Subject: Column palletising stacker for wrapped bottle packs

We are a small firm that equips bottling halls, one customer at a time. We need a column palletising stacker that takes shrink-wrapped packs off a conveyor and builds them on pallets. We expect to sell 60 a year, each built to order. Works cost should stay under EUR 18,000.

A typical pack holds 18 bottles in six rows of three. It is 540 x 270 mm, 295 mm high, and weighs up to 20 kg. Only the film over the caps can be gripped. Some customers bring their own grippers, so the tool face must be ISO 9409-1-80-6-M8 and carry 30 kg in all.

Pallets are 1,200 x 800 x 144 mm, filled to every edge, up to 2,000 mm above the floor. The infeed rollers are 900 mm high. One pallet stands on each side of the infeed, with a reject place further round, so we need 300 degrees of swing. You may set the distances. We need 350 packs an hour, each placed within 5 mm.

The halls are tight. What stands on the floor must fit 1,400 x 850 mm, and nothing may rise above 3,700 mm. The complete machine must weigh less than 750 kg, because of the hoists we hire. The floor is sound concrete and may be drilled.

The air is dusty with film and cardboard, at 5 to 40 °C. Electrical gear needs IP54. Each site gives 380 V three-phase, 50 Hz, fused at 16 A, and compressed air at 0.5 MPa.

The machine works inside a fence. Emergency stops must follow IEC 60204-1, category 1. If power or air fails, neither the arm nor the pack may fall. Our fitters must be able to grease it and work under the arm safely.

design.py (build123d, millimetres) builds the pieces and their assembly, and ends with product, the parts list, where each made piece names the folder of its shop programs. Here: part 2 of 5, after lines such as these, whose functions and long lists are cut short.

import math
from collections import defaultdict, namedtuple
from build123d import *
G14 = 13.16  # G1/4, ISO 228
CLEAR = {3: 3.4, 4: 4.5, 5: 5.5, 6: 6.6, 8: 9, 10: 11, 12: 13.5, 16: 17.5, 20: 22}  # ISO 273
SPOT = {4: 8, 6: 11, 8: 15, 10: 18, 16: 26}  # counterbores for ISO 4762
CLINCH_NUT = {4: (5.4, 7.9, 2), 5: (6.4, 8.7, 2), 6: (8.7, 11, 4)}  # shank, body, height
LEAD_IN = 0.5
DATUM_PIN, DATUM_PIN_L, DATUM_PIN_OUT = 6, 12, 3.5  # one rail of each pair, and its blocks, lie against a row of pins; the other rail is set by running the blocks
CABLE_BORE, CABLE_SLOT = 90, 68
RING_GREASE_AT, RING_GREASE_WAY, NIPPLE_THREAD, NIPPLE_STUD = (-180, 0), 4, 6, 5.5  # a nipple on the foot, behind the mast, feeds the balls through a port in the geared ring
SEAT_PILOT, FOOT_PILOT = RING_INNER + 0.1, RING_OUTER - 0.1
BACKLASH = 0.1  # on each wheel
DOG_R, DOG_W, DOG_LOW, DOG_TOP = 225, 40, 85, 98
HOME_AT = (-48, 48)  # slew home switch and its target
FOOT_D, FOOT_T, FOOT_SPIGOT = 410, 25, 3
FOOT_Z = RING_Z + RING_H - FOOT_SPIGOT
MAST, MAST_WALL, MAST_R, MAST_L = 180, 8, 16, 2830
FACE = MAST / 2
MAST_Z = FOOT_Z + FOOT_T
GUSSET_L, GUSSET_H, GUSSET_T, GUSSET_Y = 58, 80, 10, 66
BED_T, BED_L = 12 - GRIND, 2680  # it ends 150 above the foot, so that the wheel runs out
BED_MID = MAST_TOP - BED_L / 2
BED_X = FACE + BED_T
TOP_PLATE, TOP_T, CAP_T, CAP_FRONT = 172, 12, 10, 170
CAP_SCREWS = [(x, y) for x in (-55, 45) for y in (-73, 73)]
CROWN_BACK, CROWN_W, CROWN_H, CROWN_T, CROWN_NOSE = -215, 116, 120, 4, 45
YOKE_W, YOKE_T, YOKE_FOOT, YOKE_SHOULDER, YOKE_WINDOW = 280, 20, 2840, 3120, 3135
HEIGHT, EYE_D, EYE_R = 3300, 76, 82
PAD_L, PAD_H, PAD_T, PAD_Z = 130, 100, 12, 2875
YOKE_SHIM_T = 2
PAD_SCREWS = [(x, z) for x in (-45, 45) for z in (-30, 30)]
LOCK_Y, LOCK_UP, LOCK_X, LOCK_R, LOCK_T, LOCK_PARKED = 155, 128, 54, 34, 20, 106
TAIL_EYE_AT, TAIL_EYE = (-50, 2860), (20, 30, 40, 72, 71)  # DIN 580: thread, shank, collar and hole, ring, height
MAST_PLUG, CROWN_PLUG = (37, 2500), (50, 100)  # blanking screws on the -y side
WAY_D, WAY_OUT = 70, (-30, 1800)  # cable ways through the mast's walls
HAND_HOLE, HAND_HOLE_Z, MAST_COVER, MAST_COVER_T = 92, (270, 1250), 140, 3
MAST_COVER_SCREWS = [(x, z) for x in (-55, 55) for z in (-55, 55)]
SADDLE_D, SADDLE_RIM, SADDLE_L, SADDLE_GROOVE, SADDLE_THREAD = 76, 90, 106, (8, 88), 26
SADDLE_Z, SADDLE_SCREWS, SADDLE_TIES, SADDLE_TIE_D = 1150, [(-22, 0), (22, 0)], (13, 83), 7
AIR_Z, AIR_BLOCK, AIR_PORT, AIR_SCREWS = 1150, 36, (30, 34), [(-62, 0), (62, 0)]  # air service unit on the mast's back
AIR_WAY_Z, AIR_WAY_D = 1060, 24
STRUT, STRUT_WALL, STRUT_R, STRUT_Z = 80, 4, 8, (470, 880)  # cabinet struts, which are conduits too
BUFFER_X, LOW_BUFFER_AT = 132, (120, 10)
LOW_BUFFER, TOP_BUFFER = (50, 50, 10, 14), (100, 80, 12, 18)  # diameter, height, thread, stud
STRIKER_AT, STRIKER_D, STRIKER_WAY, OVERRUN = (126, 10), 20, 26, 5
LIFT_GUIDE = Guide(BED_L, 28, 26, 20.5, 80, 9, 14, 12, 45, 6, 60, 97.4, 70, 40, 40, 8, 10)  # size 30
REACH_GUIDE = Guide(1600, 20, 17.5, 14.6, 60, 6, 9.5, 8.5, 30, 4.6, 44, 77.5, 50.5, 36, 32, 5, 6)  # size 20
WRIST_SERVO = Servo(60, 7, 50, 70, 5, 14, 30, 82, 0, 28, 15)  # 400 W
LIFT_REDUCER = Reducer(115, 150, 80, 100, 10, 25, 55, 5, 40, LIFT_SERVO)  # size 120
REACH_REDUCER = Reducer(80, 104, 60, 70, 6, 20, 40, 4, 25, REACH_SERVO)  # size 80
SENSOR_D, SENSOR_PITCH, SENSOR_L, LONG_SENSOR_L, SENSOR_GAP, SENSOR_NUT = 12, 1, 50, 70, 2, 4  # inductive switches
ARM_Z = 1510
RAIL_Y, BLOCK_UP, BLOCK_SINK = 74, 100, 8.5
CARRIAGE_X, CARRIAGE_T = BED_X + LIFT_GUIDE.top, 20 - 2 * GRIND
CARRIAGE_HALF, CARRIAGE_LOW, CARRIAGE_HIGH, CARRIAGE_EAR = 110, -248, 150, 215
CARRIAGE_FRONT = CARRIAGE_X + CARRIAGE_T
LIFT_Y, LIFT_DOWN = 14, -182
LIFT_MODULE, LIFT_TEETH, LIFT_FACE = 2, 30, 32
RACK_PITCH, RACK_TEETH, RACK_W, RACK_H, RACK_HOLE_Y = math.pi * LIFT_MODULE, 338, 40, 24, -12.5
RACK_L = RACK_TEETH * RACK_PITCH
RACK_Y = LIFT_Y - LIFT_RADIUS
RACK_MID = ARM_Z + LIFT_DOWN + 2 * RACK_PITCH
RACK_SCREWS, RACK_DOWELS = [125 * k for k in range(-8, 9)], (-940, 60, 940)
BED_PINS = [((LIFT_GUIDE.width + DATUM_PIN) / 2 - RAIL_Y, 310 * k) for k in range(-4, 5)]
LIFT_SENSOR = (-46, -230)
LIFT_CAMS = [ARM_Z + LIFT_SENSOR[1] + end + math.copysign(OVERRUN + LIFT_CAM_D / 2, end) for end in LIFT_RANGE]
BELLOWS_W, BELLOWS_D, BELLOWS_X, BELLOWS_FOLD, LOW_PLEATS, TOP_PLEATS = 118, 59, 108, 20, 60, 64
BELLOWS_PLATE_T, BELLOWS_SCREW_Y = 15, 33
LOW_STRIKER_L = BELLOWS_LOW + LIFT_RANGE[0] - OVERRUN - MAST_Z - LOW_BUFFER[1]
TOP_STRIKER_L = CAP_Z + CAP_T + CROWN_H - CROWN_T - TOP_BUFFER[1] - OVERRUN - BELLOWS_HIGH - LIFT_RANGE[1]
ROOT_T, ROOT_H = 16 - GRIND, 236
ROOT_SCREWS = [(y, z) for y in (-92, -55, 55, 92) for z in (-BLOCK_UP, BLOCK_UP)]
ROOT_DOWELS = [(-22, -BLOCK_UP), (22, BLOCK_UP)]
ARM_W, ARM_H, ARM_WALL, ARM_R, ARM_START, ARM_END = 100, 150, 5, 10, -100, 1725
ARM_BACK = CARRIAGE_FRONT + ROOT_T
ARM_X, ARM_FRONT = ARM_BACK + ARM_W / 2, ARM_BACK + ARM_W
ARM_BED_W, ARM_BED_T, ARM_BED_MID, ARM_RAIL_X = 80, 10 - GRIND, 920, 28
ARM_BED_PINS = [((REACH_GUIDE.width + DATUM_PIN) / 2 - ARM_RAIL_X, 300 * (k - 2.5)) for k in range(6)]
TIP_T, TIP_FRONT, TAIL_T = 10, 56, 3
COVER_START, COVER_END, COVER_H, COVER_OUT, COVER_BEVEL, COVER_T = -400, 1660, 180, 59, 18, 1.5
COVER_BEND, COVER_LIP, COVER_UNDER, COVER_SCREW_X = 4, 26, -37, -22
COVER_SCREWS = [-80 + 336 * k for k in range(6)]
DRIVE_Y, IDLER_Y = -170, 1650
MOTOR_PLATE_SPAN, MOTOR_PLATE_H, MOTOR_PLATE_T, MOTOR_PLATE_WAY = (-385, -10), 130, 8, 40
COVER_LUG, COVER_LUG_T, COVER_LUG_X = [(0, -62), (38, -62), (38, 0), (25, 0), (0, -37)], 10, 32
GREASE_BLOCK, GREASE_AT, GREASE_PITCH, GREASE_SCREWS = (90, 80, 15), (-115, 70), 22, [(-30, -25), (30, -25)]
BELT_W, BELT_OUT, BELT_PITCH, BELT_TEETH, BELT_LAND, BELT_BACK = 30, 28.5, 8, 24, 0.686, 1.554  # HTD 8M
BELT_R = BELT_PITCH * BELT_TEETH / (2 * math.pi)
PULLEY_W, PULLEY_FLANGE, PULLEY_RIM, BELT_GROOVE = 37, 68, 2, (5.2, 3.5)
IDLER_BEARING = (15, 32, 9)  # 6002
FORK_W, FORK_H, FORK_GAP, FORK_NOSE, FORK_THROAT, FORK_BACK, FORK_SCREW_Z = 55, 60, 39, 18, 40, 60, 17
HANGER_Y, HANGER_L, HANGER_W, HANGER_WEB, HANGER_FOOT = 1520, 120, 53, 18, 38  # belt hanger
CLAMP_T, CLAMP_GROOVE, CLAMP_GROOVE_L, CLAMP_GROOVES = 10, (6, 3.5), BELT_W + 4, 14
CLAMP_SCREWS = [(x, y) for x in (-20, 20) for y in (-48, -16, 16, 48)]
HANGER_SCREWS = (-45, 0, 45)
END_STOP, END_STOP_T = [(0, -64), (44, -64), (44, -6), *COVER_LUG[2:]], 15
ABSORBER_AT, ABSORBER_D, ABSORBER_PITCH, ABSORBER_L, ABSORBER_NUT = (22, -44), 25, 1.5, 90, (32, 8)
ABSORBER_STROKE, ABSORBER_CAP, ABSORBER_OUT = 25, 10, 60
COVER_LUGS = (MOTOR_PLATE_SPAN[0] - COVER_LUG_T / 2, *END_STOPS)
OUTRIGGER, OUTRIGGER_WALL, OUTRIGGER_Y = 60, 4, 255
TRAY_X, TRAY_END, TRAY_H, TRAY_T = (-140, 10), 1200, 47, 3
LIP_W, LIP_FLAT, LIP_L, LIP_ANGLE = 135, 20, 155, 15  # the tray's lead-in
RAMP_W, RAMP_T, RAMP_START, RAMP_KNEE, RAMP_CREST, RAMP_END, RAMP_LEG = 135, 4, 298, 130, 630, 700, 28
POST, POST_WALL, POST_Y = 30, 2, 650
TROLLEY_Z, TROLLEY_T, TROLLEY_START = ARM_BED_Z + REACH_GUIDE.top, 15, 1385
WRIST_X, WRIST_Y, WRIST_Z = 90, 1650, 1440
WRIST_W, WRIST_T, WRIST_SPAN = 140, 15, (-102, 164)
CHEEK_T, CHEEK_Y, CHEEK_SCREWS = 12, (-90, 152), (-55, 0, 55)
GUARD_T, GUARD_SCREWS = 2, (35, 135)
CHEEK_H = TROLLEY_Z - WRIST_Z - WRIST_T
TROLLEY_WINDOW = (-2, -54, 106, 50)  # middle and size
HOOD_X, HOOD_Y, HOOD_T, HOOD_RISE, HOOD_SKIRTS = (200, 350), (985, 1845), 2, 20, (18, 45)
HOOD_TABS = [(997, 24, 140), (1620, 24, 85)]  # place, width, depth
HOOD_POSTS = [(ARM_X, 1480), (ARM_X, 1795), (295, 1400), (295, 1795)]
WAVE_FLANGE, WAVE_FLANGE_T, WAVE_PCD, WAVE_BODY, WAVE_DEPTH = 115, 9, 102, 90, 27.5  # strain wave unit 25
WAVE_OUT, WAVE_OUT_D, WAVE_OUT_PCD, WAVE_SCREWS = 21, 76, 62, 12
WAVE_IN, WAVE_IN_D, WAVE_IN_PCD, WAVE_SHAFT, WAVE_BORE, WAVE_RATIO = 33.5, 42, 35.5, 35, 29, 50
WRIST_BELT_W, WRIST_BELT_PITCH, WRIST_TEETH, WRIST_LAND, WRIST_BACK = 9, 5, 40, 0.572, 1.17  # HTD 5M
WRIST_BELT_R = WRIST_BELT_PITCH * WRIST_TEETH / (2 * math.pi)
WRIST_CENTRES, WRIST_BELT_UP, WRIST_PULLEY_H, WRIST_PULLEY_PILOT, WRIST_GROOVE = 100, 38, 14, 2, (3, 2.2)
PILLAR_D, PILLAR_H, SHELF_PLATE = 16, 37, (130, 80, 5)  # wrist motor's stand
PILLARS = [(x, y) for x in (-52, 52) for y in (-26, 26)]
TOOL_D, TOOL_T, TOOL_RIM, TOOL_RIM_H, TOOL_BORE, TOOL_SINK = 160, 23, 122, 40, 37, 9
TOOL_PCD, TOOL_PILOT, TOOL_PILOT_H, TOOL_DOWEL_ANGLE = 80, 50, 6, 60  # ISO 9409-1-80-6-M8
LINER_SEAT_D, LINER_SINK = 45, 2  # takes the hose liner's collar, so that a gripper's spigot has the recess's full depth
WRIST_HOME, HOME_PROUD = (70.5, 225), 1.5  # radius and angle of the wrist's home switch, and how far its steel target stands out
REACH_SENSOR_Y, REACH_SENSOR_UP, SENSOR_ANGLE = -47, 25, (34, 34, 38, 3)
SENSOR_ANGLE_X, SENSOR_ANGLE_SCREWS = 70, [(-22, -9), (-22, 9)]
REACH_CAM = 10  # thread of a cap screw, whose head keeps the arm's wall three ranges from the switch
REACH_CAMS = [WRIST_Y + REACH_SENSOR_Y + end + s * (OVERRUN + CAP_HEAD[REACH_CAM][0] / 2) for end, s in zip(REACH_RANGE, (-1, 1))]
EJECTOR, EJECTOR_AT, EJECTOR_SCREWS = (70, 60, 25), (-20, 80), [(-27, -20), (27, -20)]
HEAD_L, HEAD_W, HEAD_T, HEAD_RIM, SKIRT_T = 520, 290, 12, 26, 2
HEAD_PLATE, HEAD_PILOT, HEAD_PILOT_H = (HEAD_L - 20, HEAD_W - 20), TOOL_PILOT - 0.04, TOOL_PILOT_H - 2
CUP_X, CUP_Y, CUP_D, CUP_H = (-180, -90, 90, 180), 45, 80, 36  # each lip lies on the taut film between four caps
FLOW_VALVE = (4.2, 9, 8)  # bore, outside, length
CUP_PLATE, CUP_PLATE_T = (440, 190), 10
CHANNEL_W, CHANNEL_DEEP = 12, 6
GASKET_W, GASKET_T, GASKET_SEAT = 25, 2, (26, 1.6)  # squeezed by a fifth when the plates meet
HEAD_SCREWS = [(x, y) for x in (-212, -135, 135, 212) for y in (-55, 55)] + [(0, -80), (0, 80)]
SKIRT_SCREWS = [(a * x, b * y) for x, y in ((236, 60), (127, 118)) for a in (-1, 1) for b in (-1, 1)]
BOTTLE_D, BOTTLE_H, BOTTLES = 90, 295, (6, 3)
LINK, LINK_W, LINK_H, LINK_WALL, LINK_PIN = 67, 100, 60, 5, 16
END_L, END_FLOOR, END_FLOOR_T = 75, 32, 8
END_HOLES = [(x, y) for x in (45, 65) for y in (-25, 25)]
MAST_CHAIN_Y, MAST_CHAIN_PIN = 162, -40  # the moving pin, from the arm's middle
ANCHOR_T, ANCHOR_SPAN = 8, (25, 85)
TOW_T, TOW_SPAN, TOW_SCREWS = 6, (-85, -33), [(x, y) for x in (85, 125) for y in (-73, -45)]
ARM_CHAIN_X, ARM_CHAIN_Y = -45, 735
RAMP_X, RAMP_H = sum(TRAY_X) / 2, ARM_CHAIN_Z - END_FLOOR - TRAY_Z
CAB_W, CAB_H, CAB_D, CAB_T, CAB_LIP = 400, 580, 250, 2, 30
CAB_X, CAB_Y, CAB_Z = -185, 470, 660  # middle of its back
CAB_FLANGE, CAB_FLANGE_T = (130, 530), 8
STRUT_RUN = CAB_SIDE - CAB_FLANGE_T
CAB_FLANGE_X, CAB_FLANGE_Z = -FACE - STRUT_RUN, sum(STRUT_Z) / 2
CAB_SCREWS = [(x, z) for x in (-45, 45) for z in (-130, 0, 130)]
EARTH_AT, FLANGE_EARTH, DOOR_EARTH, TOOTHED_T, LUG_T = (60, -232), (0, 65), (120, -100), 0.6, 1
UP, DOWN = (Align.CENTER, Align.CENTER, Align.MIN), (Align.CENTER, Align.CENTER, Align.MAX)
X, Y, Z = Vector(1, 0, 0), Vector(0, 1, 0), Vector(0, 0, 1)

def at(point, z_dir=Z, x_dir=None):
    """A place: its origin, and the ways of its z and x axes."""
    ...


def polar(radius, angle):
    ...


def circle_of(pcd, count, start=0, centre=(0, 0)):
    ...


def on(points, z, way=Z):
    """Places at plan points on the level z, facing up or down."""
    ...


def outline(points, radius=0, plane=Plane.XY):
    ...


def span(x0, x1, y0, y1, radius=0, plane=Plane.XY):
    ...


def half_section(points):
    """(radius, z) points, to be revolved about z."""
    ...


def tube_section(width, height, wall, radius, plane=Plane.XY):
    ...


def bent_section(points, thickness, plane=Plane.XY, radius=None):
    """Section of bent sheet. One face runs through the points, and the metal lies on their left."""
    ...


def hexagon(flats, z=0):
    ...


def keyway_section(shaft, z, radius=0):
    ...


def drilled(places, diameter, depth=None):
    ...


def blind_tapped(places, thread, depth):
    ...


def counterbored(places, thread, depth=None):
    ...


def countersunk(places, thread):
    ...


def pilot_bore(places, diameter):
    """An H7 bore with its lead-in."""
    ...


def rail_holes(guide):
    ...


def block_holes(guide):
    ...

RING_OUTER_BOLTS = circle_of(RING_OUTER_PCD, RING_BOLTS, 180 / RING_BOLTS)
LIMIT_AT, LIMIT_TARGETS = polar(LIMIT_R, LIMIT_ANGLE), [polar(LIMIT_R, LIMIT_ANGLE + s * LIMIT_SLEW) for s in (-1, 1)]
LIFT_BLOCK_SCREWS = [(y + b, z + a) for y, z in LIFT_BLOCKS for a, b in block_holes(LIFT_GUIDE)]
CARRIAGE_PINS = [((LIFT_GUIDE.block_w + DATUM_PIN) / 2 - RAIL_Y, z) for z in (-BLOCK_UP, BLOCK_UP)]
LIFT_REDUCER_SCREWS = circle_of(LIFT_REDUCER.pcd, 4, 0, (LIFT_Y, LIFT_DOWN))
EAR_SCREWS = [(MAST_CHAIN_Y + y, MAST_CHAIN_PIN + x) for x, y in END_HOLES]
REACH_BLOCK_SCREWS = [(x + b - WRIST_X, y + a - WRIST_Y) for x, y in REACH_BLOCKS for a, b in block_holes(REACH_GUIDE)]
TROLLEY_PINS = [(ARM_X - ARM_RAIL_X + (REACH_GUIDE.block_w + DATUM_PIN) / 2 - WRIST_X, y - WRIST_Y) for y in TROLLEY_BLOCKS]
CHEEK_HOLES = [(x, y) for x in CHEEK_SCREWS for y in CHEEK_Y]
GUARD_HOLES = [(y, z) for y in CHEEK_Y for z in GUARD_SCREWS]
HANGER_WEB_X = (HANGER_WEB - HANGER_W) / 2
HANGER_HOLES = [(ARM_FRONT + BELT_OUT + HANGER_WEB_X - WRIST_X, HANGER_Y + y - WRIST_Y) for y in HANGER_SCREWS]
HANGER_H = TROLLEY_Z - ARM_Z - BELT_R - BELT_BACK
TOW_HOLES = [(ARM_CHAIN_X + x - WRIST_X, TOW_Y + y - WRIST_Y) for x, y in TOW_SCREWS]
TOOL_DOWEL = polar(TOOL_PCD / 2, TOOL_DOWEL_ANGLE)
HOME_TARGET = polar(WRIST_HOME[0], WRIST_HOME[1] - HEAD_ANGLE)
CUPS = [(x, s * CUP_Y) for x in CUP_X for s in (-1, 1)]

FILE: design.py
def make_buffer(diameter, height, thread, stud):
    with BuildPart() as buffer:
        Cylinder(diameter / 2, height, align=UP)
        fillet(buffer.edges().sort_by(Axis.Z)[-1], diameter / 10)
        Cylinder(thread / 2, stud, align=DOWN)
    return buffer.part


# ================================================================ mast
def make_mast_foot():
    with BuildPart() as foot:
        spigot = FOOT_PILOT / 2
        revolve(half_section([(CABLE_BORE / 2, 0), (spigot - LEAD_IN, 0), (spigot, LEAD_IN), (spigot, FOOT_SPIGOT), (FOOT_D / 2, FOOT_SPIGOT),
                              (FOOT_D / 2, FOOT_T), (CABLE_BORE / 2, FOOT_T)]), Axis.Z)
        with BuildSketch(Plane.XY.offset(DOG_LOW - FOOT_Z)):  # the stop's dog runs under the deck
            Circle(DOG_R)
            add(span(-DOG_R, -spigot, -DOG_W / 2, DOG_W / 2), mode=Mode.INTERSECT)
        extrude(amount=DOG_TOP - DOG_LOW)
        drilled(RING_OUTER_BOLTS, CLEAR[16])
        drilled([LOW_BUFFER_AT], LOW_BUFFER[2])
        drilled([RING_GREASE_AT], NIPPLE_THREAD)
        drilled([HOME_AT, LIMIT_AT], SENSOR_D)
    return foot.part


def make_mast_tube():
    with BuildPart() as tube:
        extrude(tube_section(MAST, MAST, MAST_WALL, MAST_R), MAST_L)
        drilled([at((-FACE, 0, z - MAST_Z), -X) for z in STRUT_Z] + [at((WAY_OUT[0], FACE, WAY_OUT[1] - MAST_Z), Y)], WAY_D, MAST_WALL + 1)
        drilled([at((x, s * FACE, PAD_Z + z - MAST_Z), Y * s) for x, z in PAD_SCREWS for s in (-1, 1)], 8, MAST_WALL + 1)
        for level in HAND_HOLE_Z:
            drilled([at((0, FACE, level - MAST_Z), Y)], HAND_HOLE, MAST_WALL + 1)
            drilled([at((x, FACE, level + z - MAST_Z), Y) for x, z in MAST_COVER_SCREWS], 5, MAST_WALL + 1)
        drilled([at((x, FACE, SADDLE_Z + z - MAST_Z), Y) for x, z in SADDLE_SCREWS], CLEAR[8], MAST_WALL + 1)
        drilled([at((-FACE, y, AIR_Z + z - MAST_Z), -X) for y, z in AIR_SCREWS], 5, MAST_WALL + 1)
        drilled([at((-FACE, s * AIR_BLOCK, AIR_WAY_Z - MAST_Z), -X) for s in (-1, 1)], AIR_WAY_D, MAST_WALL + 1)
        drilled([at((-FACE, TAIL_EYE_AT[0], TAIL_EYE_AT[1] - MAST_Z), -X)], TAIL_EYE[0], MAST_WALL + 1)
        drilled([at((MAST_PLUG[0], -FACE, MAST_PLUG[1] - MAST_Z), -Y)], 8, MAST_WALL + 1)
    return tube.part


def make_mast_cover():
    """Closes a hand hole"""
    with BuildPart() as cover:
        with BuildSketch():
            RectangleRounded(MAST_COVER, MAST_COVER, 12)
        extrude(amount=MAST_COVER_T)
        drilled(MAST_COVER_SCREWS, CLEAR[5])
    return cover.part


def make_cable_saddle():
    """Sits under the upper hand hole, through which the leads from the base are laid over it and tied. They twist along the metre below"""
    with BuildPart() as saddle:
        Cylinder(SADDLE_RIM / 2, SADDLE_L, align=UP)
        revolve(span(SADDLE_D / 2, SADDLE_RIM, *SADDLE_GROOVE, plane=Plane.XZ), Axis.Z, mode=Mode.SUBTRACT)
        blind_tapped(on(SADDLE_SCREWS, 0, -Z), 8, SADDLE_THREAD)
        drilled([at((0, 0, z), Y) for z in SADDLE_TIES], SADDLE_TIE_D)
    return saddle.part


def make_eye_bolt():
    """Takes the guide rope while the mast hangs on its yoke."""
    size, shank, collar, ring, height = TAIL_EYE
    with BuildPart() as bolt:
        revolve(half_section([(0, -shank), (size / 2, -shank), (size / 2, 0), (collar / 2, 0), (collar / 2, 6), (4, 14), (0, 14)]), Axis.Z)
        with Locations(at((0, 0, height - ring / 2), X)):
            Torus((ring + collar) / 4, (ring - collar) / 4)
    return bolt.part


def make_gusset():
    with BuildPart() as gusset:
        extrude(outline([(10, 0), (GUSSET_L, 0), (GUSSET_L, 12), (22, GUSSET_H), (0, GUSSET_H), (0, 10)]), GUSSET_T / 2, both=True)
    return gusset.part


def make_rail_bed():
    """Ground strip, stitch-welded on the mast's face; its y runs up the mast. Its holes run out into the tube's wall"""
    with BuildPart() as bed:
        Box(MAST, BED_L, BED_T, align=UP)
        drilled(BED_PINS, DATUM_PIN)
        drilled([(s * RAIL_Y, z) for z in rail_holes(LIFT_GUIDE) for s in (-1, 1)] + [(LIFT_SENSOR[0], z - BED_MID) for z in LIFT_CAMS], 8)
        drilled([(RACK_Y + RACK_HOLE_Y, RACK_MID - x - BED_MID) for x in (*RACK_SCREWS, *RACK_DOWELS)], 6)
    return bed.part


def make_mast_top():
    with BuildPart() as top:
        with BuildSketch():
            RectangleRounded(TOP_PLATE, TOP_PLATE, 12)
        extrude(amount=TOP_T)
        drilled(CAP_SCREWS, 10)
    return top.part


def make_mast_cap():
    with BuildPart() as cap:
        extrude(span(-FACE, CAP_FRONT, -FACE, FACE, 12), CAP_T)
        drilled(CAP_SCREWS, CLEAR[10])
        drilled([STRIKER_AT], STRIKER_WAY)
    return cap.part


def make_crown():
    """Channel on the cap, which carries the top buffer."""
    half = CROWN_W / 2 - CROWN_T
    with BuildPart() as crown:
        channel = [(-half, 0), (-half, CROWN_H - CROWN_T), (half, CROWN_H - CROWN_T), (half, 0)]
        extrude(bent_section(channel, CROWN_T, Plane.YZ.offset(CROWN_BACK)), CAP_FRONT - CROWN_BACK)
        with BuildSketch(Plane.XZ):
            add(span(70, CAP_FRONT + 20, -20, CROWN_H - CROWN_NOSE, 10))
            add(span(CROWN_BACK - 20, -FACE, -20, 12, 4))
            add(outline([(CROWN_BACK, CROWN_H - 45), (CROWN_BACK + 28, CROWN_H - 12), (CROWN_BACK + 45, CROWN_H - 12), (CROWN_BACK + 45, CROWN_H), (CROWN_BACK, CROWN_H)]))
        extrude(amount=CROWN_W, both=True, mode=Mode.SUBTRACT)
        drilled([(BUFFER_X, 0)], CLEAR[12])
        drilled([at((CROWN_PLUG[0], -CROWN_W / 2, CROWN_PLUG[1]), -Y)], 8, CROWN_T + 1)
    return crown.part


def make_lifting_yoke():
    """Its origin is the middle of the eye."""
    eye, inner, outer = HEIGHT - EYE_R, FACE + YOKE_SHIM_T + PAD_T, YOKE_W / 2
    foot, shoulder, window = YOKE_FOOT - eye, YOKE_SHOULDER - eye, YOKE_WINDOW - eye
    tangent = polar(EYE_R, math.degrees(math.atan2(shoulder, outer) + math.acos(EYE_R / math.hypot(outer, shoulder))))
    side = [(inner - 40, window), (inner, window - 45), (inner, foot), (inner + 14, foot), (outer, foot + 70), (outer, shoulder), tangent]
    with BuildPart() as yoke:
        with BuildSketch():
            add(outline(side + [(-x, y) for x, y in side[::-1]]))
            Circle(EYE_R)
            Circle(EYE_D / 2, mode=Mode.SUBTRACT)
        extrude(amount=YOKE_T / 2, both=True)
    return yoke.part


def yoke_plate(thickness):
    with BuildPart() as plate:
        with BuildSketch():
            RectangleRounded(PAD_L, PAD_H, 12)
        extrude(amount=thickness)
        drilled(PAD_SCREWS, CLEAR[8])
    return plate.part


def make_yoke_pad():
    return yoke_plate(PAD_T)


def make_yoke_shim():
    """Picked from sheet of 0.5 to 3, to fill the gap that tube, coat and welds leave"""
    return yoke_plate(YOKE_SHIM_T)


def make_lock_lug():
    """Takes the screw that holds the carriage at the top for service."""
    with BuildPart() as lug:
        with BuildSketch():
            Circle(LOCK_R)
            Rectangle(LOCK_Y - FACE, 50, align=(Align.MAX, Align.CENTER))
        extrude(amount=LOCK_T)
        Hole(10)
    return lug.part


def make_chain_anchor():
    with BuildPart() as anchor:
        extrude(span(FACE - MAST_CHAIN_Y, LINK_W / 2, *ANCHOR_SPAN, 2), ANCHOR_T)
        drilled([(y, x) for x, y in END_HOLES], 6)
    return anchor.part


STRUT_L = STRUT_RUN * math.sqrt(2)


def make_cabinet_strut():
    with BuildPart() as strut:
        extrude(tube_section(STRUT, STRUT, STRUT_WALL, STRUT_R, Plane.YZ), STRUT_L / 2 + STRUT, both=True)
        half = STRUT_L / 2
        extrude(outline([(-half - STRUT, STRUT), (STRUT - half, -STRUT), (half - STRUT, -STRUT), (half + STRUT, STRUT)]), STRUT, both=True, mode=Mode.INTERSECT)
    return strut.part


def make_cabinet_flange():
    with BuildPart() as flange:
        with BuildSketch():
            RectangleRounded(*CAB_FLANGE, 10)
        extrude(amount=CAB_FLANGE_T)
        drilled([(-CAB_FLANGE_T / 2, z - CAB_FLANGE_Z) for z in STRUT_Z], WAY_D)
        drilled(CAB_SCREWS, CLEAR[6])
        drilled([FLANGE_EARTH], 5)
    return flange.part


def rail_section(guide, play=0):
    w, n, h = guide.width / 2 + play, guide.waist / 2 + play, guide.high
    side = [(w, -play), (w, h * 0.45), (n, h * 0.58), (n, h * 0.68), (w, h * 0.8), (w, h * 0.95 + play), (w - h * 0.05, h + play)]
    return outline(side + [(-y, z) for y, z in side[::-1]], plane=Plane.YZ)


def make_rail(guide):
    with BuildPart() as rail:
        extrude(rail_section(guide), guide.length / 2, both=True)
        with Locations(*[(x, 0, guide.high) for x in rail_holes(guide)]):
            CounterBoreHole(guide.hole / 2, guide.head / 2, guide.sink, guide.high)
    return rail.part


def make_block(guide):
    with BuildPart() as block:
        with Locations((0, 0, guide.gap)):
            Box(guide.steel_l, guide.block_w, guide.top - guide.gap, align=UP)
            Box(guide.block_l, guide.block_w - 2, guide.top - guide.gap - 2, align=UP)  # end caps and wipers
        with Locations(at((guide.block_l / 2, 0, guide.top - 6.5), X)):  # grease nipple
            Cylinder(3.5, 10, align=UP)
        extrude(rail_section(guide, 0.05), guide.block_l, both=True, mode=Mode.SUBTRACT)
        drilled(on(block_holes(guide), guide.top), guide.thread, guide.deep)
    return block.part


def make_rack():
    """Its pitch line is the x axis, and its teeth point to +y."""
    slope, tip, root = math.tan(math.radians(20)), LIFT_MODULE, -1.25 * LIFT_MODULE
    half = (RACK_PITCH / 2 - BACKLASH) / 2
    tooth = [(-half + root * slope, root), (-half + tip * slope, tip), (half - tip * slope, tip), (half - root * slope, root)]
    teeth = [((k + 0.5) * RACK_PITCH - RACK_L / 2 + x, y) for k in range(RACK_TEETH) for x, y in tooth]
    with BuildPart() as rack:
        extrude(outline([(-RACK_L / 2, tip - RACK_H), (-RACK_L / 2, root), *teeth, (RACK_L / 2, root), (RACK_L / 2, tip - RACK_H)]), RACK_W)
        counterbored(on([(x, RACK_HOLE_Y) for x in RACK_SCREWS], RACK_W), 6, 10)
        drilled([(x, RACK_HOLE_Y) for x in RACK_DOWELS], 6)
    return rack.part


def make_bellows(length, pleats):
    """Pleated cover over the rack, open toward the mast. Its guide frames hook into the rails' grooves"""
    def section(z, inset, wall):
        x, y = BELLOWS_D - inset, BELLOWS_W / 2 - inset
        return outline([(0, -y), (x, -y), (x, y), (0, y), (0, y - wall), (x - wall, y - wall), (x - wall, wall - y), (0, wall - y)], plane=Plane.XY.offset(z))

    frame, cloth = 2, 2
    step = (length - 2 * frame) / (2 * pleats)
    with BuildPart() as bellows:
        loft([section(frame + k * step, k % 2 * (BELLOWS_FOLD - cloth), cloth) for k in range(2 * pleats + 1)], ruled=True)
        for z in (0, length - frame):
            extrude(section(z, 0, BELLOWS_FOLD), frame)
    return bellows.part


# ================================================================ carriage: x across the mast, y up, z away from the mast
def make_carriage_plate():
    half, low, high = CARRIAGE_HALF, CARRIAGE_LOW, CARRIAGE_HIGH
    with BuildPart() as plate:
        extrude(outline([(-half, low), (half, low), (half, -160), (CARRIAGE_EAR, -55), (CARRIAGE_EAR, 20), (180, high), (-half, high)], 10), CARRIAGE_T)
        pilot_bore([(LIFT_Y, LIFT_DOWN, CARRIAGE_T)], LIFT_REDUCER.pilot)
        counterbored(on(LIFT_REDUCER_SCREWS, 0, -Z), 10)
        counterbored(on(LIFT_BLOCK_SCREWS, CARRIAGE_T), 8, BLOCK_SINK)
        counterbored(on(EAR_SCREWS, CARRIAGE_T), 6)
        drilled(ROOT_SCREWS, 12)
        drilled(ROOT_DOWELS, 10)
        drilled(CARRIAGE_PINS, DATUM_PIN)
        drilled([LIFT_SENSOR], SENSOR_D)
        drilled([(LOCK_Y, LOCK_UP)], CLEAR[20])
        blind_tapped([at((s * BELLOWS_SCREW_Y, y, CARRIAGE_T / 2), way) for s in (-1, 1) for y, way in ((low, -Y), (high, Y))], 8, 18)
    return plate.part


BELLOWS_SCREWS = [(CARRIAGE_X + CARRIAGE_T / 2 - BELLOWS_X, s * BELLOWS_SCREW_Y) for s in (-1, 1)]


def make_bellows_plate():
    with BuildPart() as plate:
        with BuildSketch():
            add(span(0, CARRIAGE_FRONT - BELLOWS_X + 4, -BELLOWS_W / 2, BELLOWS_W / 2, 2))
            add(span(-10, BED_X + RACK_W + 2 - BELLOWS_X, RACK_Y - RACK_H, RACK_Y + 4, 2), mode=Mode.SUBTRACT)  # the rack passes here
        extrude(amount=BELLOWS_PLATE_T)
        drilled(BELLOWS_SCREWS, CLEAR[8])
        countersunk(on(BELLOWS_SCREWS, BELLOWS_PLATE_T) + on(BELLOWS_SCREWS, 0, -Z), 8)  # from both sides: one piece serves above and below
        drilled([(STRIKER_AT[0] - BELLOWS_X, STRIKER_AT[1])], 12)
    return plate.part


STRIKER_STUD = [(4.8, -16.5), (6, -15.3), (6, -3), (4.6, -3), (4.6, 0)]


def striker(length):
    """Runs inside the bellows and meets a buffer"""
    with BuildPart() as rod:
        revolve(half_section([(0, STRIKER_STUD[0][1]), *STRIKER_STUD, (STRIKER_D / 2, 0), (STRIKER_D / 2, length), (0, length)]), Axis.Z)
        drilled([at((0, 0, 30), X)], CLEAR[6])  # for a tommy bar
    return rod.part


def make_low_striker():
    return striker(LOW_STRIKER_L)


def make_top_striker():
    return striker(TOP_STRIKER_L)


# ================================================================ arm
def make_root_plate():
    with BuildPart() as plate:
        with BuildSketch():
            RectangleRounded(2 * CARRIAGE_HALF, ROOT_H, 8)
        extrude(amount=ROOT_T)
        drilled(ROOT_SCREWS, CLEAR[12])
        drilled(ROOT_DOWELS, 10)
    return plate.part


def make_arm_tube():
    with BuildPart() as tube:
        extrude(tube_section(ARM_W, ARM_H, ARM_WALL, ARM_R, Plane.XZ.offset(-ARM_END)), ARM_END - ARM_START)
        drilled(on([(ARM_W / 2 + COVER_SCREW_X, y) for y in COVER_SCREWS], -ARM_H / 2), 5, ARM_WALL + 1)
        drilled([at((-ARM_W / 2, y, WRIST_Z + WRIST_T + REACH_SENSOR_UP - ARM_Z), -X) for y in REACH_CAMS], REACH_CAM, ARM_WALL + 1)
    return tube.part


def make_arm_bed():
    with BuildPart() as bed:
        Box(ARM_BED_W, REACH_GUIDE.length, ARM_BED_T, align=UP)
        drilled(ARM_BED_PINS, DATUM_PIN)
        drilled([(s * ARM_RAIL_X, y) for y in rail_holes(REACH_GUIDE) for s in (-1, 1)], 5)
    return bed.part


def make_tail_plate():
    with BuildPart() as plate:
        with BuildSketch():
            RectangleRounded(ARM_W - ARM_WALL, ARM_H - ARM_WALL, ARM_R - 2)
        extrude(amount=TAIL_T)
    return plate.part


def make_tip_plate():
    with BuildPart() as plate:
        extrude(span(-ARM_W, TIP_FRONT, -ARM_H / 2, ARM_H / 2, ARM_R), TIP_T)
        drilled([(BELT_OUT, s * FORK_SCREW_Z) for s in (-1, 1)], CLEAR[8])
    return plate.part


def make_reach_motor_plate():
    with BuildPart() as plate:
        extrude(span(*(y - DRIVE_Y for y in MOTOR_PLATE_SPAN), -MOTOR_PLATE_H / 2, MOTOR_PLATE_H / 2, 8), MOTOR_PLATE_T)
        Hole(MOTOR_PLATE_WAY / 2)
        Hole(REACH_REDUCER.pilot / 2, 3.5)
        countersunk(on(circle_of(REACH_REDUCER.pcd, 4, 45), MOTOR_PLATE_T), 6)
        drilled([(GREASE_AT[0] + x, GREASE_AT[1] + y) for x, y in GREASE_SCREWS], 4)
    return plate.part


def make_grease_block():
    """Four nipples, each with a line to one block of the lift."""
    with BuildPart() as block:
        Box(*GREASE_BLOCK, align=UP)
        with Locations(at((0, GREASE_BLOCK[1] / 2, GREASE_BLOCK[2] / 2), Y)), GridLocations(GREASE_PITCH, 1, 4, 1):
            Cylinder(6, 6, align=UP)
            Cylinder(3.25, 16, align=UP)
        drilled(GREASE_SCREWS, CLEAR[4])
    return block.part


def make_end_stop():
    """Carries a shock absorber, and the cover's upper lip"""
    with BuildPart() as stop:
        extrude(outline(END_STOP), END_STOP_T / 2, both=True)
        drilled([ABSORBER_AT], ABSORBER_D)
        blind_tapped([at((COVER_LUG_X, 0, 0), Y)], 4, 10)
    return stop.part


ABSORBER_FRONT = -ABSORBER_CAP - ABSORBER_STROKE


def make_shock_absorber():
    """The face of its cap is z = 0. Drawn as one piece with its rod out"""
    r, cap, front, back = ABSORBER_D / 2, -ABSORBER_CAP, ABSORBER_FRONT, ABSORBER_FRONT - ABSORBER_L
    with BuildPart() as absorber:
        revolve(half_section([(0, 0), (10, 0), (10, cap), (4, cap), (4, front), (r, front), (r, back + 1), (r - 1, back), (0, back)]), Axis.Z)
    return absorber.part


def make_outrigger():
    with BuildPart() as tube:
        extrude(tube_section(OUTRIGGER, OUTRIGGER, OUTRIGGER_WALL, 2 * OUTRIGGER_WALL, Plane.YZ), ARM_BACK - TRAY_X[0])
    return tube.part


def make_chain_tray():
    """Its end is bent down, so that the sagging chain rides up on it."""
    half, length = (TRAY_X[1] - TRAY_X[0]) / 2, TRAY_END - OUTRIGGER_Y + OUTRIGGER / 2
    knee, (ahead, down) = length + LIP_FLAT, polar(LIP_L, -LIP_ANGLE)
    with BuildPart() as tray:
        extrude(bent_section([(half, -TRAY_H), (half, 0), (-half, 0), (-half, -TRAY_H)], TRAY_T, Plane.XZ), -length)
        extrude(bent_section([(knee + ahead, down), (knee, 0), (length, 0)], TRAY_T, Plane.YZ), LIP_W / 2, both=True)
    return tray.part


def make_chain_ramp():
    with BuildPart() as ramp:
        path = [(RAMP_END - RAMP_START, RAMP_H), (RAMP_CREST - RAMP_START, RAMP_H), (0, RAMP_KNEE), (0, 0)]
        extrude(bent_section(path, RAMP_T, Plane.YZ), RAMP_W / 2, both=True)
        extrude(span(RAMP_LEG - RAMP_W / 2, RAMP_W / 2 - RAMP_LEG, -30, RAMP_KNEE - 28, 20, Plane.XZ), 2 * RAMP_T, both=True, mode=Mode.SUBTRACT)
        drilled([(ARM_CHAIN_X - RAMP_X + y, ARM_CHAIN_Y - RAMP_START - x) for x, y in END_HOLES], CLINCH_NUT[6][0])
    return ramp.part


def make_ramp_post():
    with BuildPart() as post:
        extrude(tube_section(POST, POST, POST_WALL, 2 * POST_WALL), RAMP_H - RAMP_T)
        drilled([at((-POST / 2, 0, 20), -X)], CLEAR[4], POST_WALL + 1)  # vent
    return post.part


COVER_PATH = [(COVER_UNDER, 0), (COVER_OUT - COVER_BEVEL, 0), (COVER_OUT, COVER_BEVEL), (COVER_OUT, COVER_H - COVER_BEVEL),
              (COVER_OUT - COVER_BEVEL, COVER_H), (COVER_LIP, COVER_H)]


def make_arm_cover():
    with BuildPart() as cover:
        extrude(bent_section(COVER_PATH, COVER_T, Plane.XZ.offset(-COVER_END), COVER_BEND), COVER_END - COVER_START)
        drilled([(COVER_SCREW_X, y) for y in COVER_SCREWS], CLEAR[5], 2 * COVER_T)
        drilled(on([(COVER_LUG_X, y) for y in COVER_LUGS], COVER_H), CLEAR[4], 2 * COVER_T)
    return cover.part


def make_cover_lug():
    """Holds the cover's upper lip, outside the trolley's way"""
    with BuildPart() as lug:
        extrude(outline(COVER_LUG), COVER_LUG_T / 2, both=True)
        blind_tapped([at((COVER_LUG_X, 0, 0), Y)], 4, 10)
    return lug.part


def make_cover_end():
    with BuildPart() as end:
        extrude(outline([(0, 0), *COVER_PATH[1:-1], (0, COVER_H)], COVER_BEND + COVER_T), COVER_T)
    return end.part


def pulley_grooves(radius, teeth, width, depth):
    with BuildSketch() as sketch:
        with PolarLocations(radius - depth + width, teeth):
            SlotOverall(2 * width, width)
    return sketch.sketch


def make_drive_pulley():
    with BuildPart() as pulley:
        Cylinder(BELT_R - BELT_LAND, PULLEY_W)
        extrude(pulley_grooves(BELT_R - BELT_LAND, BELT_TEETH, *BELT_GROOVE), PULLEY_W, both=True, mode=Mode.SUBTRACT)
        with Locations(*[(0, 0, s * (PULLEY_W - PULLEY_RIM) / 2) for s in (-1, 1)]):
            Cylinder(PULLEY_FLANGE / 2, PULLEY_RIM)
        Hole(REACH_REDUCER.shaft / 2)
        extrude(keyway_section(REACH_REDUCER.shaft, 0), PULLEY_W, both=True, mode=Mode.SUBTRACT)
        with Locations(at((0, 0, 0), X)):
            Cylinder(2, BELT_R, align=UP, mode=Mode.SUBTRACT)
    return pulley.part


def make_belt(centres, inner, outer, width):
    """Drawn to the land between its teeth"""
    with BuildPart() as belt:
        with BuildSketch():
            SlotCenterToCenter(centres, 2 * outer)
            SlotCenterToCenter(centres, 2 * inner, mode=Mode.SUBTRACT)
        extrude(amount=width / 2, both=True)
    return belt.part


IDLER_SHOULDER, IDLER_SEAT, IDLER_FLOOR = 28, IDLER_BEARING[1] / 2 - 0.01, PULLEY_W / 2 - IDLER_BEARING[2]  # the seats are N7
IDLER_SIDE = [(BELT_R - BELT_LAND, PULLEY_W / 2 - PULLEY_RIM), (PULLEY_FLANGE / 2, PULLEY_W / 2 - PULLEY_RIM), (PULLEY_FLANGE / 2, PULLEY_W / 2),
              (IDLER_SEAT + LEAD_IN, PULLEY_W / 2), (IDLER_SEAT, PULLEY_W / 2 - LEAD_IN), (IDLER_SEAT, IDLER_FLOOR), (IDLER_SHOULDER / 2, IDLER_FLOOR)]


def make_idler():
    with BuildPart() as idler:
        revolve(half_section(IDLER_SIDE + [(r, -z) for r, z in IDLER_SIDE[::-1]]), Axis.Z)
        extrude(pulley_grooves(BELT_R - BELT_LAND, BELT_TEETH, *BELT_GROOVE), PULLEY_W / 2 - PULLEY_RIM, both=True, mode=Mode.SUBTRACT)
    return idler.part


def make_ring(bore, outside, length):
    with BuildPart() as ring:
        Cylinder(outside / 2, length, align=UP)
        Hole(bore / 2)
    return ring.part


IDLER_SPACER = (15.5, 20, PULLEY_W - 2 * IDLER_BEARING[2])
AXLE_R = IDLER_BEARING[0] / 2 - 0.005
AXLE_PROFILE = [(AXLE_R - 1, FORK_W / 2), (AXLE_R, FORK_W / 2 - 1), (AXLE_R, -FORK_W / 2)]


def make_idler_spacer():
    return make_ring(*IDLER_SPACER)


def make_idler_axle():
    with BuildPart() as axle:
        revolve(half_section([(0, FORK_W / 2), *AXLE_PROFILE, (0, -FORK_W / 2)]), Axis.Z)
    return axle.part


FORK_CHEEK_X, FORK_CORNER = (FORK_W + FORK_GAP) / 4, 8.5


def make_idler_fork():
    with BuildPart() as fork:
        with BuildSketch():
            add(span(-FORK_W / 2, FORK_W / 2, -FORK_NOSE, FORK_BACK))
            add(span(-FORK_GAP / 2, FORK_GAP / 2, -FORK_BACK, FORK_THROAT, FORK_CORNER), mode=Mode.SUBTRACT)
        extrude(amount=FORK_H / 2, both=True)
        drilled([at((0, 0, 0), X)], IDLER_BEARING[0])
        drilled([at((0, FORK_BACK, s * FORK_SCREW_Z), Y) for s in (-1, 1)], 8, FORK_BACK - FORK_THROAT + 1)
        drilled([at((FORK_CHEEK_X, -FORK_NOSE, 0), -Y)], 4, FORK_NOSE)
    return fork.part


def make_belt_hanger():
    half = HANGER_W / 2
    with BuildPart() as hanger:
        section = [(-half, 0), (half, 0), (half, HANGER_FOOT), (HANGER_WEB - half, HANGER_FOOT), (HANGER_WEB - half, HANGER_H), (-half, HANGER_H)]
        extrude(outline(section, plane=Plane.XZ), HANGER_L / 2, both=True)
        blind_tapped(on([(HANGER_WEB_X, y) for y in HANGER_SCREWS], HANGER_H), 8, 18)
        blind_tapped(on(CLAMP_SCREWS, 0, -Z), 5, 15)
    return hanger.part


def make_belt_clamp():
    """Its grooves take seven teeth of each end of the belt."""
    with BuildPart() as clamp:
        Box(HANGER_W, HANGER_L, CLAMP_T, align=DOWN)
        with BuildSketch():
            with GridLocations(1, BELT_PITCH, 1, CLAMP_GROOVES):
                SlotOverall(CLAMP_GROOVE_L, CLAMP_GROOVE[0])
        extrude(amount=-CLAMP_GROOVE[1], mode=Mode.SUBTRACT)
        drilled(CLAMP_SCREWS, CLEAR[5])
    return clamp.part

# ================================================================ trolley and wrist: the origin lies on the wrist's axis
def make_trolley_plate():
    back, front, start = ARM_BACK - WRIST_X, ARM_FRONT + COVER_LIP - WRIST_X, TROLLEY_START - WRIST_Y
    with BuildPart() as plate:
        with BuildSketch():
            add(outline([(back, start), (front, start), (front, WRIST_SPAN[1]), (-WRIST_W / 2, WRIST_SPAN[1]), (-WRIST_W / 2, WRIST_SPAN[0]), (back, WRIST_SPAN[0])], 6))
            with Locations(TROLLEY_WINDOW[:2]):
                RectangleRounded(*TROLLEY_WINDOW[2:], 6, mode=Mode.SUBTRACT)
        extrude(amount=TROLLEY_T)
        drilled(REACH_BLOCK_SCREWS, CLEAR[5])
        drilled(CHEEK_HOLES, CLEAR[6])
        drilled(HANGER_HOLES, CLEAR[8])
        drilled(TOW_HOLES, 6)
        drilled(TROLLEY_PINS, DATUM_PIN)
        drilled([(x - WRIST_X, y - WRIST_Y) for x, y in HOOD_POSTS], 5)
    return plate.part


def make_trolley_cheek():
    with BuildPart() as cheek:
        extrude(span(-WRIST_W / 2, WRIST_W / 2, 0, CHEEK_H), CHEEK_T / 2, both=True)
        blind_tapped([at((x, y, 0), way) for x in CHEEK_SCREWS for y, way in ((0, -Y), (CHEEK_H, Y))], 6, 17)
        blind_tapped([at((s * WRIST_W / 2, y, 0), X * s) for y in GUARD_SCREWS for s in (-1, 1)], 4, 10)
        drilled([(EJECTOR_AT[0] + x, EJECTOR_AT[1] + y) for x, y in EJECTOR_SCREWS], 4)
    return cheek.part


def make_wrist_guard():
    """Closes the trolley's open side over the belt"""
    with BuildPart() as guard:
        extrude(span(CHEEK_Y[0] - CHEEK_T / 2, CHEEK_Y[1] + CHEEK_T / 2, 1, CHEEK_H - 1, 2), GUARD_T)
        drilled(GUARD_HOLES, CLEAR[4])
    return guard.part


def make_inner_guard():
    """Closes the side toward the arm; the reach's switch looks through it"""
    with BuildPart() as guard:
        add(make_wrist_guard())
        drilled([(REACH_SENSOR_Y, REACH_SENSOR_UP)], 22)
    return guard.part


def make_wrist_plate():
    with BuildPart() as plate:
        extrude(span(-WRIST_W / 2, WRIST_W / 2, *WRIST_SPAN, 6), WRIST_T)
        pilot_bore([at((0, 0, 0), -Z)], WAVE_BODY)
        drilled(circle_of(WAVE_PCD, WAVE_SCREWS) + [(SENSOR_ANGLE_X + x, REACH_SENSOR_Y + y) for x, y in SENSOR_ANGLE_SCREWS], 4)
        drilled(CHEEK_HOLES, CLEAR[6])
        drilled([(x, WRIST_CENTRES + y) for x, y in PILLARS], 6)
        drilled([polar(*WRIST_HOME)], SENSOR_D)
    return plate.part


def make_sensor_angle():
    foot, width, high, thickness = SENSOR_ANGLE
    with BuildPart() as angle:
        extrude(bent_section([(4 - foot, 0), (0, 0), (0, high)], thickness, Plane.XZ), width / 2, both=True)
        drilled(SENSOR_ANGLE_SCREWS, CLEAR[4])
        drilled([at((0, 0, REACH_SENSOR_UP), X)], SENSOR_D + 0.5)
    return angle.part


def make_motor_pillar():
    return make_ring(CLEAR[6], PILLAR_D, PILLAR_H)


def make_wrist_motor_plate():
    with BuildPart() as plate:
        with BuildSketch():
            RectangleRounded(*SHELF_PLATE[:2], 6)
            with Locations(*PILLARS):  # slots to tighten the belt
                SlotCenterToCenter(4, CLEAR[6], rotation=90, mode=Mode.SUBTRACT)
        extrude(amount=SHELF_PLATE[2])
        pilot_bore([(0, 0, SHELF_PLATE[2])], WRIST_SERVO.pilot)
        drilled(circle_of(WRIST_SERVO.pcd, 4, 45), WRIST_SERVO.screw)
    return plate.part


def make_wave_housing():
    body, out, rim = WAVE_BODY / 2 - 0.02, WAVE_OUT_D / 2 + 0.1, WAVE_FLANGE / 2
    with BuildPart() as housing:
        revolve(half_section([(WAVE_SHAFT / 2 + 0.1, WAVE_DEPTH), (body - 1, WAVE_DEPTH), (body, WAVE_DEPTH - 1), (body, 0), (rim, 0), (rim, -WAVE_FLANGE_T),
                              (body, -WAVE_FLANGE_T), (body, 3 - WAVE_OUT), (out, 3 - WAVE_OUT), (out, -2), (WAVE_SHAFT / 2 + 0.1, -2)]), Axis.Z)
        drilled(circle_of(WAVE_PCD, WAVE_SCREWS), CLEAR[4])
    return housing.part


def make_wave_output():
    with BuildPart() as output:
        with Locations((0, 0, -WAVE_OUT)):
            Cylinder(WAVE_OUT_D / 2 - 0.02, WAVE_OUT - 2.2, align=UP)
        chamfer(output.edges().sort_by(Axis.Z)[0], LEAD_IN)
        Hole(WAVE_SHAFT / 2 + 0.4)
        drilled(on(circle_of(WAVE_OUT_PCD, WAVE_SCREWS, 15), -WAVE_OUT), 4, 8)
    return output.part


def make_wave_input():
    bore, shaft, end = WAVE_BORE / 2, WAVE_SHAFT / 2, WAVE_IN_D / 2 - 0.01
    with BuildPart() as tube:
        revolve(half_section([(bore, -WAVE_OUT), (shaft, -WAVE_OUT), (shaft, WAVE_DEPTH + 0.4), (end, WAVE_DEPTH + 0.4), (end, WAVE_IN - LEAD_IN),
                              (end - LEAD_IN, WAVE_IN), (bore, WAVE_IN)]), Axis.Z)
        drilled(on(circle_of(WAVE_IN_PCD, 6), WAVE_IN), 3, 5)
    return tube.part


def make_wrist_pulley():
    with BuildPart() as pulley:
        Cylinder(WRIST_BELT_R - WRIST_LAND, WRIST_PULLEY_H, align=UP)
        Hole(WAVE_BORE / 2)
        Hole(WAVE_IN_D / 2, WRIST_PULLEY_PILOT)
        extrude(pulley_grooves(WRIST_BELT_R - WRIST_LAND, WRIST_TEETH, *WRIST_GROOVE), WRIST_PULLEY_H, mode=Mode.SUBTRACT)
        drilled(circle_of(WAVE_IN_PCD, 6), CLEAR[3])
    return pulley.part


def make_motor_pulley():
    with BuildPart() as pulley:
        Cylinder(WRIST_BELT_R - WRIST_LAND, 11)
        extrude(pulley_grooves(WRIST_BELT_R - WRIST_LAND, WRIST_TEETH, *WRIST_GROOVE), 6, both=True, mode=Mode.SUBTRACT)
        with Locations((0, 0, -6.25), (0, 0, 6.25)):
            Cylinder(35, 1.5)
        Cylinder(20, 15, align=UP)
        Hole(WRIST_SERVO.shaft / 2)
        extrude(keyway_section(WRIST_SERVO.shaft, 0), 15, both=True, mode=Mode.SUBTRACT)
        with Locations(at((0, 0, 10.5), Y)):
            Cylinder(2, 21, align=UP, mode=Mode.SUBTRACT)
    return pulley.part


TOOL_INSIDE_TOP = [(TOOL_RIM / 2, TOOL_RIM_H), (TOOL_RIM / 2, TOOL_T + 2), (WAVE_OUT_D / 2, TOOL_T + 2), (WAVE_OUT_D / 2, TOOL_T), (TOOL_BORE / 2, TOOL_T)]
TOOL_INSIDE_LOW = [(TOOL_PILOT / 2 + LEAD_IN, 0), (TOOL_PILOT / 2, LEAD_IN), (TOOL_PILOT / 2, TOOL_PILOT_H), (LINER_SEAT_D / 2, TOOL_PILOT_H),
                   (LINER_SEAT_D / 2, TOOL_PILOT_H + LINER_SINK), (TOOL_BORE / 2 + LEAD_IN, TOOL_PILOT_H + LINER_SINK),
                   (TOOL_BORE / 2, TOOL_PILOT_H + LINER_SINK + LEAD_IN)]
HOME_SEAT = TOOL_RIM_H + HOME_PROUD - 8


def make_tool_flange():
    """Its rim rises round the reducer as a guard, and carries the steel screw that the home switch sees."""
    rim = TOOL_D / 2
    with BuildPart() as flange:
        revolve(half_section([(rim - 1, 0), (rim, 1), (rim, TOOL_RIM_H - 1), (rim - 1, TOOL_RIM_H), *TOOL_INSIDE_TOP, *TOOL_INSIDE_LOW[::-1]]), Axis.Z)
        counterbored(on(circle_of(WAVE_OUT_PCD, WAVE_SCREWS, 15), 0, -Z), 4, TOOL_SINK)
        blind_tapped(on(circle_of(TOOL_PCD, 6, 30), 0, -Z), 8, 16)
        drilled([TOOL_DOWEL], 8, 12)
        drilled([TOOL_DOWEL], 7.8, 14)
        with Locations((*TOOL_DOWEL, 14)):
            Cone(3.9, 0, 2.4, align=UP, mode=Mode.SUBTRACT)
        drilled(on([HOME_TARGET], TOOL_RIM_H), SPOT[8], TOOL_RIM_H - HOME_SEAT)
        blind_tapped(on([HOME_TARGET], HOME_SEAT), 8, 23)
    return flange.part


LINER_BORE = 22
LINER_PROFILE = [(12.5, 87), (13.5, 86), (13.5, 12), (TOOL_BORE / 2 - 0.5, 12), (TOOL_BORE / 2 + 0.04, 11), (TOOL_BORE / 2 + 0.04, 0), (22, 0), (22, -1.8)]


def make_hose_liner():
    """Keeps the vacuum hose off the reducer's fast shaft. Its collar lies sunk in the flange, and the head keeps it from dropping out"""
    with BuildPart() as liner:
        revolve(half_section([(LINER_BORE / 2, LINER_PROFILE[0][1]), *LINER_PROFILE, (LINER_BORE / 2, LINER_PROFILE[-1][1])]), Axis.Z)
    return liner.part


def make_ejector():
    with BuildPart() as ejector:
        with BuildSketch():
            RectangleRounded(*EJECTOR[:2], 3)
        extrude(amount=EJECTOR[2])
        with Locations(at((10, EJECTOR[1] / 2, 10), Y), at((-20, EJECTOR[1] / 2, 17), Y), at((20, 15, EJECTOR[2]))):  # air, plug, vacuum
            Cylinder(7, 10, align=UP)
        drilled(EJECTOR_SCREWS, CLEAR[4])
    return ejector.part


def make_tow_plate():
    with BuildPart() as plate:
        extrude(span(-LINK_W / 2, TOW_SCREWS[-1][0] + 15, *TOW_SPAN, 5), TOW_T)
        drilled(TOW_SCREWS, CLEAR[6])
        countersunk(on([(y, -x) for x, y in END_HOLES], 0, -Z), 6)
    return plate.part


def make_trolley_hood():
    width, length, deepest = HOOD_X[1] - HOOD_X[0], HOOD_Y[1] - HOOD_Y[0], HOOD_TABS[0][2]
    with BuildPart() as hood:
        extrude(bent_section([(width, -deepest), (width, 0), (0, 0), (0, -HOOD_SKIRTS[0])], HOOD_T, Plane.XZ), -length)
        with BuildSketch(Plane.YZ):
            add(span(0, length, -deepest, -HOOD_SKIRTS[1]))
            for y, wide, deep in HOOD_TABS:  # pointers that show where the trolley stands
                add(span(y - HOOD_Y[0] - wide / 2, y - HOOD_Y[0] + wide / 2, -deep, 0, 6), mode=Mode.SUBTRACT)
        extrude(amount=width, mode=Mode.SUBTRACT)
        drilled([(x - HOOD_X[0], y - HOOD_Y[0]) for x, y in HOOD_POSTS], CLEAR[5])
    return hood.part


def make_hood_post():
    with BuildPart() as post:
        extrude(hexagon(8), HOOD_RISE)
        Cylinder(2.5, 8, align=DOWN)
        drilled([(0, 0, HOOD_RISE)], 5, 10)
    return post.part


# ================================================================ suction head
def channel_section(width, z):
    """The comb that joins the middle of the head to every cup"""
    with BuildSketch(Plane.XY.offset(z)) as sketch:
        SlotCenterToCenter(2 * CUP_X[-1], width)
        with Locations(*[(x, 0) for x in CUP_X]):
            SlotCenterToCenter(2 * CUP_Y, width, rotation=90)
    return sketch.sketch


def make_head_plate():
    with BuildPart() as plate:
        with BuildSketch():
            RectangleRounded(*HEAD_PLATE, 10)
        extrude(amount=-HEAD_T)
        Cylinder(HEAD_PILOT / 2, HEAD_PILOT_H, align=UP)
        chamfer(plate.edges().sort_by(Axis.Z)[-1], LEAD_IN)
        extrude(channel_section(GASKET_SEAT[0], -HEAD_T), GASKET_SEAT[1], mode=Mode.SUBTRACT)
        extrude(channel_section(CHANNEL_W, -HEAD_T), CHANNEL_DEEP, mode=Mode.SUBTRACT)
        Hole(G14 / 2)
        drilled(circle_of(TOOL_PCD, 6, 30), CLEAR[8])
        drilled([TOOL_DOWEL], 8)
        drilled(HEAD_SCREWS + SKIRT_SCREWS, 5)
    return plate.part


def make_head_gasket():
    with BuildPart() as gasket:
        extrude(channel_section(GASKET_W, 0), GASKET_T)
        drilled(CUPS, CHANNEL_W)
    return gasket.part


def make_cup_plate():
    with BuildPart() as plate:
        with BuildSketch():
            RectangleRounded(*CUP_PLATE, 10)
        extrude(amount=CUP_PLATE_T)
        drilled(CUPS, G14)
        drilled(circle_of(TOOL_PCD, 6, 30), CLEAR[8])
        drilled(HEAD_SCREWS, CLEAR[5])
    return plate.part


def pan_sections(length, width, rim, thickness, radius):
    """The two sections of a pan whose rims are bent down from z = 0, each with half its extent; the corners stay open."""
    for size, other, plane in ((length, width, Plane.XZ), (width, length, Plane.YZ)):
        path = [(size / 2, -rim), (size / 2, 0), (-size / 2, 0), (-size / 2, -rim)]
        yield bent_section(path, thickness, plane, radius), other / 2 - radius - 1.5 * thickness


def make_head_skirt():
    with BuildPart() as skirt:
        for section, half in pan_sections(HEAD_L, HEAD_W, HEAD_RIM, SKIRT_T, 3):
            extrude(section, half, both=True)
        with BuildSketch():
            RectangleRounded(CUP_PLATE[0] + 4, CUP_PLATE[1] + 4, 12)
        extrude(amount=-SKIRT_T, mode=Mode.SUBTRACT)
        drilled(SKIRT_SCREWS, CLEAR[5])
    return skirt.part


SWIVEL_H = 32


def make_swivel_fitting():
    """Its sleeve stands still with the hose while the head turns; drawn as one piece"""
    with BuildPart() as fitting:
        Cylinder(G14 / 2, 8, align=DOWN)
        extrude(hexagon(17), 12)
        Cylinder(7.5, SWIVEL_H, align=UP)
        Hole(3)
        drilled([(0, 0, SWIVEL_H)], 8, 18.5)
    return fitting.part


CUP_STUD = 9.5


def make_cup_fitting():
    with BuildPart() as fitting:
        extrude(hexagon(17), -6)
        Cylinder(G14 / 2, CUP_STUD, align=UP)
        revolve(half_section([(0, 0), (6, 0), (6, -10.5), (7, -10.5), (6, -14), (6, -15), (0, -15)]), Axis.Z)
        Hole(3)
        drilled([(0, 0, CUP_STUD)], *FLOW_VALVE[1:])
    return fitting.part


def make_flow_valve():
    """Shuts when its cup leaks, so that the others keep their vacuum. Drawn open, without its ball"""
    return make_ring(*FLOW_VALVE)


def make_suction_cup():
    """One and a half folds let its lip follow the film. Drawn as it grips."""
    lip = CUP_D / 2
    outside = [(6, -6), (11, -6), (11, -12), (lip - 3, -17), (lip - 2, -19.5), (lip - 3, -22), (27, -26), (27, -28), (lip, 1 - CUP_H), (lip, -CUP_H)]
    inside = [(lip - 3, -CUP_H), (24, -29), (24, -25), (lip - 5, -20.5), (lip - 5, -19), (11, -16), (6, -16), (6, -14), (7, -10.5), (6, -10.5)]
    with BuildPart() as cup:
        revolve(half_section(outside + inside), Axis.Z)
    return cup.part


def make_bottle_pack():
    """Bottles in shrink film, which is drawn flat over their caps."""
    r, (along, across) = BOTTLE_D / 2, BOTTLES
    with BuildPart() as bottle:
        revolve(half_section([(0, 0), (16, 0), (16, -18), (13, -20), (14, -34), (r - 12, -62), (r - 1, -92), (r - 1, -170), (r - 4, -180), (r - 1, -190),
                              (r - 1, 14 - BOTTLE_H), (r - 10, -BOTTLE_H), (0, -BOTTLE_H)]), Axis.Z)
    with BuildPart() as pack:
        for z, radius in ((0, 19), (-92, r - 7), (4 - BOTTLE_H, r - 12)):
            with BuildSketch(Plane.XY.offset(z)):
                RectangleRounded((along - 1) * BOTTLE_D + 2 * radius, (across - 1) * BOTTLE_D + 2 * radius, radius)
        loft(ruled=True)
        with GridLocations(BOTTLE_D, BOTTLE_D, along, across):
            add(bottle.part)
    return pack.part


# ================================================================ cable chain: links run along x and bend toward -z
def chain_link(inner):
    face = LINK_W / 2 - (2 * LINK_WALL + 0.2 if inner else LINK_WALL)
    with BuildPart() as link:
        with BuildSketch(Plane.XZ.offset(face)):
            with Locations((LINK / 2, 0)):
                SlotCenterToCenter(LINK, LINK_H)
        extrude(amount=LINK_WALL)
        with BuildSketch(Plane.XZ.offset(face)):
            with Locations((0, 0), (LINK, 0)):
                Circle(LINK_PIN / 2 - (0.1 if inner else 0))
        extrude(amount=LINK_W / 2 - face, mode=Mode.ADD if inner else Mode.SUBTRACT)
        mirror(about=Plane.XZ)
        with Locations(*[(LINK / 2, 0, s * (LINK_H / 2 - 2)) for s in (-1, 1)]):
            Box(24, 2 * face, 4)
    return link.part


def make_inner_link():
    return chain_link(inner=True)


def make_outer_link():
    return chain_link(inner=False)


def chain_end(way):
    """End bracket. way -1: it lies before the first link, with its floor inside the bend; 1: after the last, with a tapped floor outside."""
    with BuildPart() as end:
        with BuildSketch(Plane.XZ.offset(LINK_W / 2 - LINK_WALL)):
            Circle(LINK_H / 2)
            add(span(0, way * END_L, -LINK_H / 2, LINK_H / 2))
            Circle(LINK_PIN / 2, mode=Mode.SUBTRACT)
        extrude(amount=LINK_WALL)
        mirror(about=Plane.XZ)
        extrude(span(way * 34, way * END_L, way * (END_FLOOR - END_FLOOR_T), way * END_FLOOR, plane=Plane.XZ), LINK_W / 2, both=True)
        drilled([(way * x, y) for x, y in END_HOLES], 6 if way > 0 else CLEAR[6])
    return end.part


def make_chain_fixed_end():
    return chain_end(-1)


def make_chain_moving_end():
    return chain_end(1)


# ================================================================ cabinet: the origin is the middle of its back, y is up, z points to the door, +x to the mast
CAB_EARTH, *CAB_SIDE_NUTS = [(CAB_W / 2 - CAB_T, CAB_FLANGE_Z + z - CAB_Z, CAB_X - CAB_FLANGE_X - x) for x, z in [FLANGE_EARTH, *CAB_SCREWS]]
